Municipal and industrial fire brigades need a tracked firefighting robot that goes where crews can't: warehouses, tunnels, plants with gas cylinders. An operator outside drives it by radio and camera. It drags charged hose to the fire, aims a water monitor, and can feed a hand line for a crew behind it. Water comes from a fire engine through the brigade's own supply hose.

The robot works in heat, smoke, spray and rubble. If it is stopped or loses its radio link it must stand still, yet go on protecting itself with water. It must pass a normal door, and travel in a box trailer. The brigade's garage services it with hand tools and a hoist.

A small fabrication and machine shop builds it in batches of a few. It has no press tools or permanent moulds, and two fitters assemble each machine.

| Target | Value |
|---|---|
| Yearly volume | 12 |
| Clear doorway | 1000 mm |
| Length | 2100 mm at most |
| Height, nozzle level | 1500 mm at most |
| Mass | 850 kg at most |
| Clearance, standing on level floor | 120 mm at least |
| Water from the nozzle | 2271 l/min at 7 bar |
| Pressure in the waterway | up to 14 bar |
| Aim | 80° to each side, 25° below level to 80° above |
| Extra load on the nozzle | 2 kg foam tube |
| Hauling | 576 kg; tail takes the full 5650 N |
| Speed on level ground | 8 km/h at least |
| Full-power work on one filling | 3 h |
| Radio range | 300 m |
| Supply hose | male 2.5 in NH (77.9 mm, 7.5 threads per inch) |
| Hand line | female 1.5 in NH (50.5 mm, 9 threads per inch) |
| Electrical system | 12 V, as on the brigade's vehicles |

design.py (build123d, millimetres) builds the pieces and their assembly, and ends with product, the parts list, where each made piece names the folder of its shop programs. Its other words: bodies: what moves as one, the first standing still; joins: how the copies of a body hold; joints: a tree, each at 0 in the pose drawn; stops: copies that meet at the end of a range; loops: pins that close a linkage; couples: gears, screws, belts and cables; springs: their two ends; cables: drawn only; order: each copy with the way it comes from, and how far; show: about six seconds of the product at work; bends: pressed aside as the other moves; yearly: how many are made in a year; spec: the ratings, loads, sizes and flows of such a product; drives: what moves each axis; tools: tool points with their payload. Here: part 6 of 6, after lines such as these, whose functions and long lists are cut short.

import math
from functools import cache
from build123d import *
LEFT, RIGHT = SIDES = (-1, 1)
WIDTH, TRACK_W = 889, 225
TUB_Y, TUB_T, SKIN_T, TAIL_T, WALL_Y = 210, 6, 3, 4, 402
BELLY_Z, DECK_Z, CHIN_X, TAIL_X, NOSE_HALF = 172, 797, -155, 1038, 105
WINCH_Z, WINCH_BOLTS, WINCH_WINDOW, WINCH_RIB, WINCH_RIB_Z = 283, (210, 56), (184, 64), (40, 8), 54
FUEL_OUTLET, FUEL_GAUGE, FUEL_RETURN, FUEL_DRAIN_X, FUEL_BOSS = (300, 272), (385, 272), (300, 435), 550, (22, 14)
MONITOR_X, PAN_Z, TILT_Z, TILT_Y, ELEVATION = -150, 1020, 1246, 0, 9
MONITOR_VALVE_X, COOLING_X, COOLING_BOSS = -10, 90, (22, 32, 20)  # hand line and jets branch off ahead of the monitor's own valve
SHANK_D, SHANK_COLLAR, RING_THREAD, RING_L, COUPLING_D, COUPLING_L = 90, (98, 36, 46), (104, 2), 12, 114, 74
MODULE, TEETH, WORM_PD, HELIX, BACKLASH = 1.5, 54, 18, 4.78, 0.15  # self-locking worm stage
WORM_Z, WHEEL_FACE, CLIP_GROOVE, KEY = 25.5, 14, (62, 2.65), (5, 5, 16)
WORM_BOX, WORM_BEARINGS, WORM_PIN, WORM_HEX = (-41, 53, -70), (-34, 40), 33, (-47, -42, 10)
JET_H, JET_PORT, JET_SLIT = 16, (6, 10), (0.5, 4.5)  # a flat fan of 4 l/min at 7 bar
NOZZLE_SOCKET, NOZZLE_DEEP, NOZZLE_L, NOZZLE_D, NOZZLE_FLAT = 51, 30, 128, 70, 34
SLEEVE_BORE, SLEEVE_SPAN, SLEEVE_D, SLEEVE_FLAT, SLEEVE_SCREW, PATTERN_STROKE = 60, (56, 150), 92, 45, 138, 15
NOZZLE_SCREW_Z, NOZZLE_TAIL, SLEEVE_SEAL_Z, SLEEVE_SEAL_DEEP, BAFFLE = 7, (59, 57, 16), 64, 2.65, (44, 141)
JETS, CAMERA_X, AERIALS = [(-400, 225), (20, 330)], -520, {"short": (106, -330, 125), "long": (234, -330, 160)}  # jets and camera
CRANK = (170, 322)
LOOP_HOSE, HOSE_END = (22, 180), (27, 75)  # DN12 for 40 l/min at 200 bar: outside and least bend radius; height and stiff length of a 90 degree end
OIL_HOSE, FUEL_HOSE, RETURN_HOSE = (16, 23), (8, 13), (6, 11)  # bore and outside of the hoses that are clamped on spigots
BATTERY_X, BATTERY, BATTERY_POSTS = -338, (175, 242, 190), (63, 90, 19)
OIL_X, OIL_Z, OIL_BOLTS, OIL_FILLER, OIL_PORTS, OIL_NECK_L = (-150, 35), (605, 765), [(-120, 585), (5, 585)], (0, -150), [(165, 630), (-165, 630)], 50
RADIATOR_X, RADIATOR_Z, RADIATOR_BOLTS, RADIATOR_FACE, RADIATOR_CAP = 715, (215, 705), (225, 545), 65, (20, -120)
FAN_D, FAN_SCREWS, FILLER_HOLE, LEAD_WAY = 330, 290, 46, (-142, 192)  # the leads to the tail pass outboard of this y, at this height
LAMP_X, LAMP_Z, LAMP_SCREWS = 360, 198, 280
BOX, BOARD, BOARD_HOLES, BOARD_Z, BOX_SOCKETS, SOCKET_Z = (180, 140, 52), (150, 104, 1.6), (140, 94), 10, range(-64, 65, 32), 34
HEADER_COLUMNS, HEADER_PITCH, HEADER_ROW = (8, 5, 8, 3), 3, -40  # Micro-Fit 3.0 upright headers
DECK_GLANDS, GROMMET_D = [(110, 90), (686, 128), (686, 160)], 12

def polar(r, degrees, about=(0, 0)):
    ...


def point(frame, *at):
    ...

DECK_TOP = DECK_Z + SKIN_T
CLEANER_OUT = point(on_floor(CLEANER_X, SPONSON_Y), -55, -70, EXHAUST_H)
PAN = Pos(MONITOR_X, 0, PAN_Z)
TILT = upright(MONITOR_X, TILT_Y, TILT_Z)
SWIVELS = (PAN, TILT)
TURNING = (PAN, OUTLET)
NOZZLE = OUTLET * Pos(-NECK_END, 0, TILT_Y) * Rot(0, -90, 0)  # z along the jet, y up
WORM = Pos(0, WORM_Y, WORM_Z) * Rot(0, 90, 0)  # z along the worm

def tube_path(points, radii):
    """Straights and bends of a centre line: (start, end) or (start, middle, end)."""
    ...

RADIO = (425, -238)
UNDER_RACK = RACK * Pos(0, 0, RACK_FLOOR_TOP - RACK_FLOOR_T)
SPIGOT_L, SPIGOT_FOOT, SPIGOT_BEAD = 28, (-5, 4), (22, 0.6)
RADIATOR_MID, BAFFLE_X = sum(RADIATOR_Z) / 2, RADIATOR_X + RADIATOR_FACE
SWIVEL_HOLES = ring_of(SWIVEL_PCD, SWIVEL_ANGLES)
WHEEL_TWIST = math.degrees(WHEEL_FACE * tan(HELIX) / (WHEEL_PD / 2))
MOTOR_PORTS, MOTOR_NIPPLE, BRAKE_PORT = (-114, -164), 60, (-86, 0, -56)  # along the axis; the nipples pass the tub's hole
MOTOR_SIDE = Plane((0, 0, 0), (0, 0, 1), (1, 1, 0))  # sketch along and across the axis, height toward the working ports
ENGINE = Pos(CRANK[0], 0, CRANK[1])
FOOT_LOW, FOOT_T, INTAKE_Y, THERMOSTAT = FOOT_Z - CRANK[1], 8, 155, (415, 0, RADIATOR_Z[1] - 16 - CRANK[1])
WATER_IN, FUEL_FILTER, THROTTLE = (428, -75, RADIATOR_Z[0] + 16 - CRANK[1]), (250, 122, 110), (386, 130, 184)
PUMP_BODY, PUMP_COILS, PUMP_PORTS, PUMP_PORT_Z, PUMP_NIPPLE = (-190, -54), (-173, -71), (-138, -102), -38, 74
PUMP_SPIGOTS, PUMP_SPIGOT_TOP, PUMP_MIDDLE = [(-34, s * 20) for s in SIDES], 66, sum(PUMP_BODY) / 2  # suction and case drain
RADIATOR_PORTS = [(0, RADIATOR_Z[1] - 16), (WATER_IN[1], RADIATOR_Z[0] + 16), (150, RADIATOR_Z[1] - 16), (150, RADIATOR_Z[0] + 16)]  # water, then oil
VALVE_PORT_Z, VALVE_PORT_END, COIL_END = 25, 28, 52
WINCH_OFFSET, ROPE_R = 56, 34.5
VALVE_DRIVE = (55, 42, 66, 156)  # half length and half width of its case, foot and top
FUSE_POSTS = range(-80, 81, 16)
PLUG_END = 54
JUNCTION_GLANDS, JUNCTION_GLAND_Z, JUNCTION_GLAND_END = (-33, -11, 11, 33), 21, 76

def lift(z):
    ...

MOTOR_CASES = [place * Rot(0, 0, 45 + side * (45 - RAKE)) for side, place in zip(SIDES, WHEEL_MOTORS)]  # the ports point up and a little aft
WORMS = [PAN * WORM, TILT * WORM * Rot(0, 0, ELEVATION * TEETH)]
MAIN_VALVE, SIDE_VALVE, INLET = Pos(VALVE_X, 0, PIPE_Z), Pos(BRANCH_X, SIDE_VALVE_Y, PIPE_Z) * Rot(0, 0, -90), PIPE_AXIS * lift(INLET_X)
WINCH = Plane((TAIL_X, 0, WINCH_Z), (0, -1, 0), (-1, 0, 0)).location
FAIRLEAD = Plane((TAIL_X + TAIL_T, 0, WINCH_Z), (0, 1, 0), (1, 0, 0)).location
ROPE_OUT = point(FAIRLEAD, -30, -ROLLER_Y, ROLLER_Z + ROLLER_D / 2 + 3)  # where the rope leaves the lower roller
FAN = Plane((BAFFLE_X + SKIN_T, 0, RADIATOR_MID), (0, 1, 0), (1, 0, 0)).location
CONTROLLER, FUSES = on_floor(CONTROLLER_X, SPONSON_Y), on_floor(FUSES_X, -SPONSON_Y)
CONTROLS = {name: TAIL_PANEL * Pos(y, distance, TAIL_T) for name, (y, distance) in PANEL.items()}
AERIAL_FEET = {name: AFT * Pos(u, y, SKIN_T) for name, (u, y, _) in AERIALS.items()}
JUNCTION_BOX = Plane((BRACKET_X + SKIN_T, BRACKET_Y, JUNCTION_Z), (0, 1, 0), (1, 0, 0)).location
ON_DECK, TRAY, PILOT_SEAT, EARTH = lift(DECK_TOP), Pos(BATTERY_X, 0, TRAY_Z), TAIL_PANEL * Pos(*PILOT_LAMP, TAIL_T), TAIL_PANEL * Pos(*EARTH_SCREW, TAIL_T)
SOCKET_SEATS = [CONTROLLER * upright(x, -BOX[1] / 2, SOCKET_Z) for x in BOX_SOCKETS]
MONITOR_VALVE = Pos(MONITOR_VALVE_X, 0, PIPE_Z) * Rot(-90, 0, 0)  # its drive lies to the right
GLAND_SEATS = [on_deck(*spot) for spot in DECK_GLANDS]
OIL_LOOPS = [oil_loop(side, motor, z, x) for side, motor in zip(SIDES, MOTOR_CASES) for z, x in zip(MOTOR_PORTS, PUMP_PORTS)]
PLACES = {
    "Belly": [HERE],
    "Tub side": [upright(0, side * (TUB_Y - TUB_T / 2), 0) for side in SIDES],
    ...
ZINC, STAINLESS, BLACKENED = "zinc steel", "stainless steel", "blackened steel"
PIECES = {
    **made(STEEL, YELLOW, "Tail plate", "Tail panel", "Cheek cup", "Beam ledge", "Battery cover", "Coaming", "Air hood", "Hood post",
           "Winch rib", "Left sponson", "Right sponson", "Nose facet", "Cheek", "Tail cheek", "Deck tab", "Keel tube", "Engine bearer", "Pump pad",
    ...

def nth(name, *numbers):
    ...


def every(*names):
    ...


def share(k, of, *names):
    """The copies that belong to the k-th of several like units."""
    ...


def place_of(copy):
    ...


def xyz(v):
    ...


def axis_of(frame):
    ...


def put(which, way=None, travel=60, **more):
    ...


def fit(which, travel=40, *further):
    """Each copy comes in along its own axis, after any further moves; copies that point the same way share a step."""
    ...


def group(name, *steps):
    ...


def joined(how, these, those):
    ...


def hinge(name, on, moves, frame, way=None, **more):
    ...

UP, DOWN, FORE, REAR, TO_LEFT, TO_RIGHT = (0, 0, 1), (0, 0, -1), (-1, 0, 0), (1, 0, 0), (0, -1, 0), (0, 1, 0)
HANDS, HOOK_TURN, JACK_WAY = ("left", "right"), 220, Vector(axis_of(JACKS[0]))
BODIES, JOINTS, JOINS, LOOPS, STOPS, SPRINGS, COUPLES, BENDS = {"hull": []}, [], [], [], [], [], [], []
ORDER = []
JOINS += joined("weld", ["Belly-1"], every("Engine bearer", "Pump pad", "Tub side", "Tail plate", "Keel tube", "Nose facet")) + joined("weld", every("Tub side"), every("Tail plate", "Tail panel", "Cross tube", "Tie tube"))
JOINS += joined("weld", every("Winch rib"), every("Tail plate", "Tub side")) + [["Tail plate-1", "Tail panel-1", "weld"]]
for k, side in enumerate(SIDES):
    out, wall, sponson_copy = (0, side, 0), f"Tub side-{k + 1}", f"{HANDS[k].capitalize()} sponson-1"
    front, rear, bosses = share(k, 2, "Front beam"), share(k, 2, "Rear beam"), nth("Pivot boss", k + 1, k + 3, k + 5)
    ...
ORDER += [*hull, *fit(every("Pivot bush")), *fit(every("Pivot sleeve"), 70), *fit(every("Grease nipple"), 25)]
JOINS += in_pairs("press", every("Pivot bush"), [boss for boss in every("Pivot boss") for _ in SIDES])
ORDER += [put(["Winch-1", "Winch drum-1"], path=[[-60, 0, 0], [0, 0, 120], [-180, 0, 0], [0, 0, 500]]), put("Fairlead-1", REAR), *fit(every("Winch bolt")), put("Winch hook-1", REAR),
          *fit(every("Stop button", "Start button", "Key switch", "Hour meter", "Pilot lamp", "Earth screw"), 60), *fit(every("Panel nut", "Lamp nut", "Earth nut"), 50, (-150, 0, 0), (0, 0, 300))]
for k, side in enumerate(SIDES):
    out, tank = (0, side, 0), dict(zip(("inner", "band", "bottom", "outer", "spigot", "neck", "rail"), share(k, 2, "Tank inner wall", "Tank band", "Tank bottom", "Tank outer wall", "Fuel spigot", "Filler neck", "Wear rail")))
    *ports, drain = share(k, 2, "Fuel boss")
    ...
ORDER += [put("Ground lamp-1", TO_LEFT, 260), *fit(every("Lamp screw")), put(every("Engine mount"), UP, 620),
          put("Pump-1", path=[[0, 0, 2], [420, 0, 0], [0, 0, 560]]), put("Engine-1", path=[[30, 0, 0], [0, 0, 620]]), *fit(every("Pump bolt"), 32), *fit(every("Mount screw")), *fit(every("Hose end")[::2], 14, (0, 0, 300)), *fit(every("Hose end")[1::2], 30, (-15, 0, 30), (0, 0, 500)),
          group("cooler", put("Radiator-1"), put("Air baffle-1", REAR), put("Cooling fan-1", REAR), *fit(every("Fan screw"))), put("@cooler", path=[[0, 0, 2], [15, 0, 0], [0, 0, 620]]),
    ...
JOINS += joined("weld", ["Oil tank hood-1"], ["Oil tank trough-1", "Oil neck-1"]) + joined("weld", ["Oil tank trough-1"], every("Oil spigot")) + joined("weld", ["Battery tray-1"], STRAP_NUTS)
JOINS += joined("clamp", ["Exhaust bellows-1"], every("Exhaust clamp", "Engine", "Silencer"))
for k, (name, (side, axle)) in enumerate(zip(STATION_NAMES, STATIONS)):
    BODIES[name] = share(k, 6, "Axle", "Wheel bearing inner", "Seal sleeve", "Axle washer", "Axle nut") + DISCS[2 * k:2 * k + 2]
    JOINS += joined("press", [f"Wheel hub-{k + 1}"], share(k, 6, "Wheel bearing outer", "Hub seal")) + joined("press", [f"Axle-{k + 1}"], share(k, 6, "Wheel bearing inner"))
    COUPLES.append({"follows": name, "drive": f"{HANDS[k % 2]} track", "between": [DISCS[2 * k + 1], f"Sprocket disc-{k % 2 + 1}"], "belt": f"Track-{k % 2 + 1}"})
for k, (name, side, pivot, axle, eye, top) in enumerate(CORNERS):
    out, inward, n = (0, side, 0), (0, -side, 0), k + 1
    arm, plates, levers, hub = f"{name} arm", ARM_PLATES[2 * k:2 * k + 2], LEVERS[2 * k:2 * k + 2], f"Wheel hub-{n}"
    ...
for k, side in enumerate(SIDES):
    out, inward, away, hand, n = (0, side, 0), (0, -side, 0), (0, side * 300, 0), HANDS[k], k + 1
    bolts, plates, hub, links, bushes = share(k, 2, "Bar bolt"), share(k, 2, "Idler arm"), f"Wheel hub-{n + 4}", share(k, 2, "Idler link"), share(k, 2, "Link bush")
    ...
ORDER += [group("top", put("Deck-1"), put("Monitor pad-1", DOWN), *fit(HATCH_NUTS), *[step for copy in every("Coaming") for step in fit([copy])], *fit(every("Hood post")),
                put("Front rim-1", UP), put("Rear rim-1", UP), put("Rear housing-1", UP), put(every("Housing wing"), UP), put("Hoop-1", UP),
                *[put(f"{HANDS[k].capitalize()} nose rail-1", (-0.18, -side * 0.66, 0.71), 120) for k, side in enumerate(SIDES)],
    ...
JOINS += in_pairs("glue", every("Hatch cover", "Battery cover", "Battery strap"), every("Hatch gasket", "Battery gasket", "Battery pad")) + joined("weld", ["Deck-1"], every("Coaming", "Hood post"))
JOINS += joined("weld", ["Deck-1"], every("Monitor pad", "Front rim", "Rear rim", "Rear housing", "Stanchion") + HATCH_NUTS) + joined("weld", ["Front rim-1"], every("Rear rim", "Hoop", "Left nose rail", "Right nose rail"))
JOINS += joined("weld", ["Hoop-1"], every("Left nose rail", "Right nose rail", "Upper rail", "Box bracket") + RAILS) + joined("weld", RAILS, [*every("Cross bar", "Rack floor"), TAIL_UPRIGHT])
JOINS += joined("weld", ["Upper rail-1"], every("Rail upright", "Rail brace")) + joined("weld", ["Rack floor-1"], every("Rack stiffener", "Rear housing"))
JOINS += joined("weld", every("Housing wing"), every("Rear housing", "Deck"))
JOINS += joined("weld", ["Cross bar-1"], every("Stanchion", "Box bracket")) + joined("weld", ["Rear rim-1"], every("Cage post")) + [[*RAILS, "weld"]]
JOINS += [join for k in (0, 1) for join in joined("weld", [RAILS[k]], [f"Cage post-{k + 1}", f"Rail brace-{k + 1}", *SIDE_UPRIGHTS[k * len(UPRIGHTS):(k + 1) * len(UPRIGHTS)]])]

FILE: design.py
# ---- Waterway and monitor. The collar's screws are tightened once the rear pipe has found its line.
ORDER += [put("Side outlet-1", TO_LEFT, 260), put("Collar ring-1", path=[[-12, 0, -5], [0, -480, 0]]), group("collar", put("Pipe collar-1"), put("Collar liner-1", REAR)),
          put("@collar", path=[[60, 0, 0], [60, 0, -30], [160, 0, 0]]), *fit(every("Collar screw"), 300), put("Rear pipe-1", REAR, 400),
          group("inlet", put("Hose inlet-1"), put("Inlet coupling-1", REAR), put("Coupling ring-1", FORE), put("Inlet gasket-1", REAR)), put("@inlet", REAR, 120),
          put(every("Air hood"), path=[[0, 0, 1], [0, 620, 0]]), *[step for k, side in enumerate(SIDES) for step in fit(every("Hood screw")[k::2], 15, (0, side * 300, 0))]]
JOINS += [["Front pipe-1", "Pedestal-1", "weld"], *joined("weld", ["Middle pipe-1"], every("Branch pipe", "Cooling boss"))]
swivel_bolts = [[step for copy, (_, y) in zip(every("Pan bolt"), SWIVEL_HOLES) for step in fit([copy], 72, (0, math.copysign(130, y), 0), (0, 0, 300))],
                fit(every("Tilt screw"), 85) + fit(nth("Tilt nut", 1, 2), 14, (0, 0, 200)) + fit(nth("Tilt nut", 3, 4), 14, (0, 0, -30), (-20, -110, 0), (0, 0, 250))]
for k, (name, elbow) in enumerate((("pan", "Monitor column-1"), ("tilt", "Outlet elbow-1"))):
    n, flow, rings = k + 1, Vector(axis_of(SWIVELS[k])), list(zip(share(k, 2, "Worm bearing outer"), share(k, 2, "Worm bearing inner")))
    BODIES[f"{name} worm"] = share(k, 2, "Worm", "Worm pin", "Worm bearing inner", "Gearmotor shaft")
    JOINS += joined("press", [f"Worm-{n}"], share(k, 2, "Worm bearing inner")) + [[f"Gearmotor shaft-{n}", f"Worm pin-{n}", "press"], [elbow, f"Swivel bearing inner-{n}", "press"], [("Pedestal-1", "Monitor column-1")[k], f"Swivel seal-{n}", "press"]]
    JOINS += joined("press", [f"Swivel housing-{n}"], share(k, 2, "Guide bearing outer", "Worm seal"))
    ORDER += [put(f"Swivel seal-{n}", flow, 20),
              group(f"{name} gear", put(f"Swivel housing-{n}"), put(share(k, 2, "Guide bearing outer", "Guide bearing inner"), flow), put(f"Motor seal-{n}", REAR),
                    group(f"{name} drive", put(f"Worm-{n}"), put(list(rings[0]), FORE), put(list(rings[1]), REAR), put(f"Worm shim-{n}", REAR), put(share(k, 2, "Gearmotor", "Gearmotor shaft"), REAR), *fit([f"Worm pin-{n}"], 20)),
                    put(f"@{name} drive", REAR, 120), *fit(share(k, 2, "Gearmotor screw"), 15), put(f"Worm seal-{n}", FORE)),
              put(f"@{name} gear", flow, 100),
              group(f"{name} elbow", put(elbow), put(f"Swivel cap-{n}", -flow, 80), put(share(k, 2, "Swivel bearing outer", "Swivel bearing inner"), -flow, 70),
                    put(f"Swivel key-{n}", point(TURNING[k], 1, 0, 0) - TURNING[k].position, 15), put(f"Worm wheel-{n}", -flow, 50), put(f"Swivel circlip-{n}", -flow, 30)),
              put(f"@{name} elbow", flow, 65, lead=round(360 * WHEEL_FACE / WHEEL_TWIST), at=xyz(SWIVELS[k].position)),
              *swivel_bolts[k]]
    COUPLES.append({"follows": f"{name} worm", "drive": name, "ratio": TEETH if k else -TEETH, "between": [f"Worm-{n}", f"Worm wheel-{n}"]})
JET, NOZZLE_UP = Vector(axis_of(NOZZLE)), point(NOZZLE, 0, 1, 0) - NOZZLE.position

ORDER += [group("nozzle", put("Nozzle body-1"), put("Sleeve seal-1", JET), put("Nozzle gasket-1", -JET), put("Actuator collar-1", -JET),
                group("baffle", put("Baffle stem-1"), put("Throat ring-1", -JET), put("Nozzle spider-1", -JET), put("Baffle nut-1", -JET)), put("@baffle", JET), put("Pattern sleeve-1", JET, 100)),
          put("@nozzle", JET), put(every("Pattern actuator", "Pattern rod"), NOZZLE_UP), *fit(every("Actuator screw", "Sleeve screw")), *fit(every("Nozzle screw"), 15)]
SWIVEL_INNER = ("Worm wheel", "Swivel key", "Swivel circlip", "Swivel bearing inner", "Guide bearing inner")
SWIVEL_OUTER = ("Swivel housing", "Swivel cap", "Swivel bearing outer", "Guide bearing outer", "Worm bearing outer", "Worm seal", "Worm shim", "Motor seal", "Gearmotor", "Gearmotor screw")
BODIES |= {
    "column": ["Monitor column-1", *share(0, 2, *SWIVEL_INNER), *share(1, 2, *SWIVEL_OUTER), "Swivel seal-2", *every("Tilt screw", "Tilt nut")],
    "nozzle": [*share(1, 2, *SWIVEL_INNER), *every("Outlet elbow", "Nozzle body", "Nozzle gasket", "Sleeve seal", "Throat ring", "Nozzle spider", "Baffle stem", "Baffle nut"),
               *every("Actuator collar", "Nozzle screw", "Pattern actuator", "Actuator screw")],
    "sleeve": every("Pattern sleeve", "Pattern rod", "Sleeve screw"),
    "main cock": ["Main valve ball-1"], "side cock": ["Side valve ball-1"], "monitor cock": ["Monitor valve ball-1"], "drum": ["Winch drum-1"], "hook": ["Winch hook-1"],
    "coupling": every("Inlet coupling", "Coupling ring", "Inlet gasket"),
}
JOINTS += [
    hinge("pan", "hull", "column", PAN, range=[-90, 90]),
    hinge("tilt", "column", "nozzle", TILT, TO_RIGHT, range=[-30 - ELEVATION, 90 - ELEVATION]),
    {"name": "pattern", "type": "slide", "on": "nozzle", "moves": "sleeve", "at": xyz(point(NOZZLE, 0, 0, NOZZLE_L)), "axis": xyz(-JET), "range": [0, PATTERN_STROKE]},
    hinge("pan worm", "hull", "pan worm", WORMS[0]), hinge("tilt worm", "column", "tilt worm", WORMS[1]),
    hinge("main valve", "hull", "main cock", MAIN_VALVE, DOWN, range=[0, 90], holds_by=["Main valve-1", "Main valve ball-1"]),
    hinge("side valve", "hull", "side cock", SIDE_VALVE, DOWN, range=[0, 90], holds_by=["Side valve-1", "Side valve ball-1"]),
    hinge("monitor valve", "hull", "monitor cock", MONITOR_VALVE, range=[0, 90]),
    hinge("inlet", "hull", "coupling", INLET * lift(SHANK_COLLAR[1]), holds_by="hand"),
    hinge("winch", "hull", "drum", WINCH * lift(WINCH_OFFSET), TO_RIGHT, range=[0, HOOK_TURN]),
    {"name": "rope", "type": "cord", "on": "hull", "moves": "hook", "at": xyz(ROPE_OUT), "axis": list(DOWN), "range": [0, math.ceil(math.radians(HOOK_TURN) * ROPE_R)]},
]
COUPLES.append({"follows": "rope", "drive": "winch", "ratio": round(math.radians(ROPE_R), 4), "drum": "Winch drum-1"})

# Supply: one 12 V rail, from the 60 Ah battery and the 60 A alternator. The starter (200 A, 25 mm2) hangs on the battery; all else goes through the fuse box (2 x 35 mm2).
# Fuse box, by relay and fuse: winch motor 120 A (fuse 125 A, 2 x 25 mm2); start, stop solenoid, both fuel valves, glow plugs, throttle actuator, speed pick-up and senders 30 A
#   (engine loom); fan 33 A (fuse 40 A, 2 x 6 mm2); ground lamp 2 A, on with the key; key, start button, pilot lamp, meter and stop button (panel leads); control board 24 A at most
#   (supply lead to J1, relay, throttle and sender lines to J2).
# Control board: the coil of K1 lies in series with the stop button, the receiver's own stop contact, and a transistor that a monostable holds on only while the controller
#   keeps pulsing it. K1's contact gives the switched 12 V rail for tracks, monitor, cooling valve and relays, which the controller reads back. The button's second contact also drops the winch
#   relays, the engine's stop solenoid and the fuel valves in the fuse box. Every branch that leaves the board has its own fuse. Each loom has a keyed plug on the controller's box.
#   J2: pin 6 feeds the coils of both winch relays and of the start and run relays from the switched rail, so the radio's stop and the watchdog cut winch and engine too;
#   the throttle actuator of 3 A on a MOSFET, and the engine's speed, by which the controller destrokes the pumps before the engine lugs.
#   J3, pump loom: four proportional coils of 1.5 A (track motors) and the brake valve of 1.5 A, on MOSFETs; without current the pumps centre and the brakes set.
#   J4, monitor loom: pan and tilt motors of 5.5 A (fuses 7.5 A) on two bridges of 12 A, the pattern actuator of 0.6 A on a third, their two encoders on 5 V, the cooling valve of 0.7 A on a
#   MOSFET, and the monitor valve's 2 A and its control line, without which it shuts. The monitor valve hangs on the unswitched rail.
#   The cooling valve hangs on the switched one and opens without current, so a stopped robot goes on spraying itself, even with a dead controller.
#   J5, radio lead: 12 V 0.8 A for radio and camera, the serial link and the receiver's stop contact.
def route(body, d, *corners, radius=None):
    """Points and directions of a lead that is bent at each corner to a radius, or else to 3.5 diameters."""
    through = []
    for run in tube_path(corners, [radius or 3.5 * d] * (len(corners) - 2)):
        way = xyz((run[-1] - run[0]).normalized())
        through += [[body, xyz(p), way] for p in (run if len(run) == 2 else run[1:2])]
    return through


def cable(d, *corners, finish="black rubber", radius=None):
    return {"d": d, "finish": finish, "through": route("hull", d, *corners, radius=radius)}


def slack_cable(d, *parts, finish="black rubber"):
    """A lead with a free loop between the parts that are tied to each body."""
    return {"d": d, "finish": finish, "through": [p for body, *corners in parts for p in route(body, d, *corners)]}


def at(frame, *corners):
    return [point(frame, *corner) for corner in corners]


def moved(p, x=None, y=None, z=None):
    return Vector(*[old if new is None else new for old, new in zip(p, (x, y, z))])


def legs(start, *moves):
    """Corners from a start: each move sets some coordinates anew, as (x, y, z) with None for those that stay."""
    corners = [Vector(start)]
    for move in moves:
        corners.append(moved(corners[-1], *move))
    return corners


_ = None
POSTS = [point(FUSES, x, 56, 26) for x in FUSE_POSTS]
MINUS, PLUS = (point(TRAY, BATTERY_POSTS[0] + 8.5, side * BATTERY_POSTS[1], BATTERY[2] - 12) for side in (RIGHT, LEFT))
PLUGS = [point(seat, 0, 0, PLUG_END) for seat in SOCKET_SEATS]
RADIO_BODY = UNDER_RACK * Pos(*RADIO, -28)
PUMP_PLUG, (SUCTION, CASE_DRAIN) = point(ENGINE, PUMP_MIDDLE, 0, 60), (point(ENGINE, *spot, PUMP_SPIGOT_TOP) for spot in PUMP_SPIGOTS)
OIL_RETURN, OIL_OUTLET = (point(spigot, 0, 0, SPIGOT_L) for spigot in PLACES["Oil spigot"])
BOX_GLAND_ENDS = [point(JUNCTION_BOX, y, -JUNCTION_GLAND_END, JUNCTION_GLAND_Z) for y in JUNCTION_GLANDS]
SIDE_RUN, LOW_RUN, DROP_X, (RETURN_X, RETURN_Z) = 368, LEAD_WAY[1], 545, FUEL_RETURN
FILTER_FOOT, VALVE_ENDS = point(ENGINE, *FUEL_FILTER), [point(valve, -VALVE_PORT_END - 6, 0, VALVE_PORT_Z) for valve in PLACES["Fuel valve"]]
SPRAY_Z, JET_Z, VALVE_PLUG = point(place_of("Cooling valve-1"), 0, 0, VALVE_PORT_Z).Z, DECK_TOP + JET_PORT[1], point(MONITOR_VALVE, 30, -VALVE_DRIVE[1], 105)
GLAND_TOPS, GLAND_FEET = ([point(seat, 0, 0, z) for seat in GLAND_SEATS] for z in (40, -32))
PAN_MOTOR_END, TILT_MOTOR_END = (point(frame * WORM, 0, 0, WORM_BOX[1] + 92) for frame in SWIVELS)
RED_WIRE, GREY_WIRE = "red rubber", "grey rubber"

CABLES = [
    # battery and fuse box
    cable(13, *legs(PLUS + (0, -6.5, 0), (POSTS[0].X, _, _), (_, -170, POSTS[0].Z), (_, POSTS[0].Y, _)), finish=RED_WIRE),
    cable(11, *legs(PLUS + (0, 6.5, 0), (85, _, _), (_, _, 640), (180, 0, 520), (_, 122, CRANK[1] + 76), (CRANK[0] + 90, _, _)), finish=RED_WIRE),
    cable(11, *legs(MINUS + (0, 6.5, 0), (80, _, _), (_, _, 640), (115, 60, 585), (CRANK[0] + 84, _, _))),
    cable(13, *legs(MINUS + (0, -6.5, 0), (70, _, _), (_, 20, POSTS[1].Z), (POSTS[1].X, -50, _), (_, POSTS[1].Y, _))),
    *[cable(d, *legs(post, (_, -150, _), (_, -90, 720), (plug.X, 0, _), (_, 100, plug.Z), (_, plug.Y, _))) for d, post, plug in zip((8, 7), POSTS[2:4], PLUGS)],
    *[cable(4, *at(CONTROLLER, (x, 8 - BOX[1] / 2, SOCKET_Z), (x, HEADER_ROW + HEADER_PITCH / 2, SOCKET_Z), (x, HEADER_ROW + HEADER_PITCH / 2, BOARD_Z + BOARD[2]))) for x in BOX_SOCKETS],
    # the winch's two cores, fan, engine loom, ground lamp, alternator and tail panel
    *[cable(11, *legs(post, (_, y, _), (_, _, SIDE_RUN), (DROP_X, _, _), (_, _, LOW_RUN), (TAIL_X - WINCH_OFFSET, _, _), (_, _, WINCH_Z - 42)), finish=colour)
      for post, y, colour in zip(POSTS[4:6], (-187, -175), (RED_WIRE, "black rubber"))],
    cable(12, *legs(POSTS[6], (_, -162, _), (_, _, SIDE_RUN), (DROP_X, _, _), (_, _, LOW_RUN), (900, _, _), (_, _, 420), (_, 0, RADIATOR_MID), (point(FAN, 0, 0, 62).X, _, _))),
    cable(6, *legs(POSTS[7], (_, -60, _), (_, _, 587), (CRANK[0] + 84, _, _))),
    # the next three leave the fuse box abreast of the exhaust's riser, and go down forward along the tub's side, away from it
    cable(5, *legs(POSTS[8], (_, -199, _), (203, _, 600), (_, _, 335), (235, -140, 300), (LAMP_X, _, _), (_, _, LAMP_Z), (_, TUB_T + 2 - TUB_Y, _))),
    cable(10, *legs(POSTS[10], (_, -192, _), (228, _, 590), (_, _, CRANK[1] + 160), (400, _, _), (440, -150, _), (CRANK[0] + 296, _, _)), finish=RED_WIRE),
    cable(8, *legs(POSTS[9], (_, -197, _), (214, _, 595), (_, _, 480), (245, -150, 420), (_, _, SIDE_RUN), (DROP_X, _, _), (_, _, LOW_RUN), (880, _, _), (_, _, 490)), *at(CONTROLS["stop"], (-3, 0, -110), (-3, 0, -44))),
    *[cable(4, *at(a, (4, 0, -44), (4, 0, -66)), *at(b, (-4, 0, -66), (-4, 0, -44))) for a, b in zip(CONTROLS.values(), list(CONTROLS.values())[1:])],
    cable(3, *at(CONTROLS["start"], (0, 5, -44), (0, 5, -56)), *at(PILOT_SEAT, (0, 0, -56), (0, 0, -22))),
    # pump, radio and camera
    cable(8, *legs(PLUGS[2], (_, 128, _), (_, _, 600), (112, 62, 500), (_, _, PUMP_PLUG.Z + 20), (PUMP_PLUG.X + 40, 0, PUMP_PLUG.Z + 2), (PUMP_PLUG.X + 12, _, _))),
    *[cable(4, *legs(PUMP_PLUG + (k * 6, side * 14, 4), (_, side * 34, _), (CRANK[0] + x, side * 74, _), (_, _, CRANK[1] + 42))) for x, k in zip(PUMP_COILS, SIDES) for side in SIDES],
    cable(9, *legs(PLUGS[3], (_, 125, _), (_, DECK_GLANDS[0][1], 752), (DECK_GLANDS[0][0], _, _), (_, _, 930), (BOX_GLAND_ENDS[3].X, BOX_GLAND_ENDS[3].Y, 1030), (_, _, BOX_GLAND_ENDS[3].Z))),
    # the radio's and the camera's leads keep to the right, away from the exhaust, and cross over above the deck
    cable(5, *legs(PLUGS[4], (_, 138, _), (_, _, 750), (300, 178, _), (560, _, GLAND_FEET[1].Z), (620, GLAND_FEET[1].Y, _)), GLAND_FEET[1], *legs(GLAND_TOPS[1], (_, _, 958), (_, RADIO[1], _)),
          *at(RADIO_BODY, (16, 0, -45), (16, 0, -14))),
    cable(4, *legs((CAMERA_X, 0, DECK_Z - 2), (_, _, 778), (-505, 110, _), (-425, 190, _), (300, _, _), (610, _, GLAND_FEET[2].Z), (645, GLAND_FEET[2].Y, _)), GLAND_FEET[2],
          *legs(GLAND_TOPS[2], (_, _, 968), (_, RADIO[1] - 16, _)), *at(RADIO_BODY, (-16, -16, -45), (-16, -16, -14))),
    *[cable(3, *at(foot, (0, 9, 9), (0, 50, 9), (0, 50, 60)), *at(RADIO_BODY, (k * 20, -56, -40), (k * 20, -56, 0), (k * 20, -36, 0))) for foot, k in zip(AERIAL_FEET.values(), SIDES)],
    # monitor: the tilt motor's and the actuator's leads hang in loops that are long enough for the whole of pan and tilt
    cable(6, *legs(BOX_GLAND_ENDS[0], (_, _, 1010), (70, PAN_MOTOR_END.Y, PAN_MOTOR_END.Z), PAN_MOTOR_END)),
    cable(4, *legs(BOX_GLAND_ENDS[1], (_, _, 990), (COOLING_X - 10, 56, 920), (_, _, SPRAY_Z + 20), (COOLING_X - COIL_END + 12, 34, SPRAY_Z + 8), (_, 10, _))),
    cable(6, *legs(BOX_GLAND_ENDS[2], (_, _, 1020), (VALVE_PLUG.X, VALVE_PLUG.Y, 1000), (_, _, VALVE_PLUG.Z))),
    slack_cable(7, ("hull", *legs(point(JUNCTION_BOX, -60, 40, JUNCTION_GLAND_Z), (_, -25, _), (50, _, _), (_, 36, 1100))),
                ("column", *legs((MONITOR_X + 46, 22, 1115), (_, _, 1160), (TILT_MOTOR_END.X - 20, 34, 1182), (_, TILT_MOTOR_END.Y + 21, TILT_MOTOR_END.Z - 4)))),
    slack_cable(4, ("column", *legs((TILT_MOTOR_END.X - 50, TILT_MOTOR_END.Y, TILT_MOTOR_END.Z - 21), (_, _, 1156), (MONITOR_X - 42, _, _), (MONITOR_X - 52, 20, 1190), (MONITOR_X - 90, 36, 1176))),
                ("nozzle", *at(NOZZLE, (-38, -70, 0), (-38, -20, -8), (-38, 30, -6), (0, 62, 10), (0, 84, 62), (0, 62, 76))), finish=GREY_WIRE),
    # the engine loom's branches to throttle, fuel valves and level sender
    cable(4, *legs(point(ENGINE, *THROTTLE), (_, _, 555), (525, _, _), (_, 86, _))),
    *[cable(4, *legs(point(valve, 0, COIL_END - 8, VALVE_PORT_Z + 13), (_, side * 107, _), (_, _, 284), (_, side * 92, _))) for side, valve in zip(SIDES, PLACES["Fuel valve"])],
    cable(4, *legs(point(PLACES["Fuel sender"][0], 0, 0, 26), (_, -92, _))),
    # Fuel from each tank's valve to the filter, and back from the injection pump; air and coolant. Each hose goes on over its spigot's bead, with a clamp
    cable(FUEL_HOSE[1], *legs(VALVE_ENDS[1], (FILTER_FOOT.X + 12, _, _), (_, FILTER_FOOT.Y, 380), (_, _, FILTER_FOOT.Z))),
    cable(FUEL_HOSE[1], *legs(VALVE_ENDS[0], (140, _, _), (_, -100, 255), (_, 128, _), (230, _, 275), (FILTER_FOOT.X - 8, _, _), (_, _, FILTER_FOOT.Z))),
    cable(RETURN_HOSE[1], *legs((480, 134, 470), (_, 176, _), (405, _, _), (364, 110, 455), (RETURN_X, _, RETURN_Z), (_, TUB_Y - SPIGOT_L, _))),
    cable(RETURN_HOSE[1], *legs((505, 134, 498), (_, 176, _), (225, _, _), (_, -115, _), (RETURN_X, _, RETURN_Z), (_, SPIGOT_L - TUB_Y, _))),
    cable(40, moved(CLEANER_OUT, y=INTAKE_Y), CLEANER_OUT),
    *[cable(28, *legs(point(ENGINE, *port), (RADIATOR_X - 50, _, _))) for port in (THERMOSTAT, WATER_IN)],
    # oil: suction, case drain through the cooler, two closed loops at 5.8 m/s, and the brakes' DN3 lines
    cable(OIL_HOSE[1], *legs(OIL_OUTLET, (155, _, _), (SUCTION.X, SUCTION.Y, 460), (_, _, SUCTION.Z))),
    cable(OIL_HOSE[1], *legs(CASE_DRAIN, (_, _, 480), (200, 186, 548), (582, _, _), (_, *RADIATOR_PORTS[3]), (RADIATOR_X - 50, _, _))),
    cable(OIL_HOSE[1], *legs((RADIATOR_X - 50, *RADIATOR_PORTS[2]), (625, _, _), (545, *OIL_PORTS[0]), (OIL_RETURN.X, _, _))),
    *[cable(LOOP_HOSE[0], point(on_motor, HOSE_END[1], 0, HOSE_END[0]), corner, point(on_pump, HOSE_END[1], 0, HOSE_END[0]), radius=LOOP_HOSE[1]) for on_motor, on_pump, corner in OIL_LOOPS],
    *[cable(6, *at(case * MOTOR_SIDE.location * Pos(*BRAKE_PORT), (0, 0, 0), (0, 0, -45)), *legs((-135, side * 15, CRANK[1] + 20), (CRANK[0] - 258, _, _))) for side, case in zip(SIDES, MOTOR_CASES)],
    *[cable(6, *legs((COOLING_X - 6, side * VALVE_PORT_END, SPRAY_Z), (_, side * 62, _), (MONITOR_X - 65, _, _), (_, side * JETS[0][1], JET_Z), (JETS[0][0], _, _)), finish=STAINLESS) for side in SIDES],
    *[cable(6, *legs((COOLING_X + 6, side * VALVE_PORT_END, SPRAY_Z), (_, side * 70, _), (JETS[1][0], side * 120, _), (_, side * 260, JET_Z), (_, side * JETS[1][1], _)), finish=STAINLESS) for side in SIDES],
    # the winch's rope
    {"d": 5, "finish": "steel", "through": [*route("hull", 5, point(WINCH, -ROPE_OUT.Y, *polar(ROPE_R, -30, (0, WINCH_OFFSET))), ROPE_OUT + (0, 0, 10.5), ROPE_OUT)[:-1],
                                            ["hook", xyz(PLACES["Winch hook"][0].position), list(DOWN)]]},
]

product = {
    "name": "Tracked firefighting robot",
    "yearly": 12,
    "pieces": PIECES,
    "bodies": BODIES,
    "joins": JOINS,
    "joints": JOINTS,
    "stops": STOPS,
    "loops": LOOPS,
    "couples": COUPLES,
    "springs": SPRINGS,
    "bends": BENDS,
    "cables": CABLES,
    "order": ORDER,
    # Tracks: 200 cm3 at 200 bar gives 540 N m; 11 cm3 at 3600 rpm gives 180 rpm, or 9.8 km/h. Monitor, greased: 3 N m x 54 x 0.42 = 68 N m at 145 / 54 rpm. Winch: 11 kN on the first layer.
    "drives": [
        *[{"joint": f"{hand} track", "by": share(k, 2, "Wheel motor", "Wheel motor shaft"), "rated": 420, "peak": 540, "speed": 1080, "brake": True} for k, hand in enumerate(HANDS)],
        *[{"joint": name, "by": share(k, 2, "Gearmotor", "Gearmotor shaft"), "rated": 60, "peak": 68, "speed": 16, "brake": False} for k, name in enumerate(("pan", "tilt"))],
        {"joint": "pattern", "by": every("Pattern actuator", "Pattern rod"), "rated": 200, "peak": 250, "speed": 4, "brake": False},
        {"joint": "monitor valve", "by": every("Monitor valve", "Monitor valve ball"), "rated": 50, "peak": 60, "speed": 11, "brake": False},
        {"joint": "winch", "by": every("Winch", "Winch drum"), "rated": 200, "peak": 380, "speed": 120, "brake": True},
    ],
    "tools": [{"on": "Nozzle body-1", "at": xyz(point(NOZZLE, 0, 0, SLEEVE_SPAN[1])), "payload_kg": 2}],  # a foam tube
    "show": [
        {"move": {"left track": 360, "right track": 360}, "seconds": 1.5, "steady": True},
        {"move": {"main valve": 90, "monitor valve": 90, "tilt": 45}, "seconds": 1},
        {"move": {"pan": 50, "pattern": PATTERN_STROKE}, "seconds": 1.2},
        {"move": {"pan": -50, "tilt": 20}, "seconds": 1.5},
        {"move": {"pan": 0, "tilt": 0, "pattern": 0, "monitor valve": 0}, "seconds": 1.2},
    ],
    "spec": {
        "size": [1880, WIDTH, None], "grams": 744000, "volts": 12,
        # 2271 l/min at 7 bar pushes back with 1350 N; it hauls 576 kg.
        "loads": [{"on": "Nozzle body-1", "newtons": 1350, "way": xyz(-JET), "at": xyz(point(NOZZLE, 0, 0, NOZZLE_L))},
                  {"on": "Fairlead-1", "newtons": 5650, "way": list(REAR), "at": xyz(FAIRLEAD.position)}, {"in": "Rear pipe-1", "bar": 14}],
        "flows": [{"of": "water", "bar": 14, "in": xyz(point(INLET, 0, 0, SHANK_COLLAR[1])), "out": xyz(point(NOZZLE, 0, BAFFLE[0] / 2, SLEEVE_SPAN[1] - 4)),
                   "open": {"main valve": 90, "monitor valve": 90}, "shut": {"main valve": 90, "monitor valve": 0}},
                  {"of": "water", "bar": 14, "in": xyz(point(INLET, 0, 0, SHANK_COLLAR[1])), "out": xyz(point(place_of("Side outlet-1"), 0, 0, 76)),
                   "open": {"main valve": 90, "side valve": 90}, "shut": {"main valve": 90, "side valve": 0}}],
    },
}
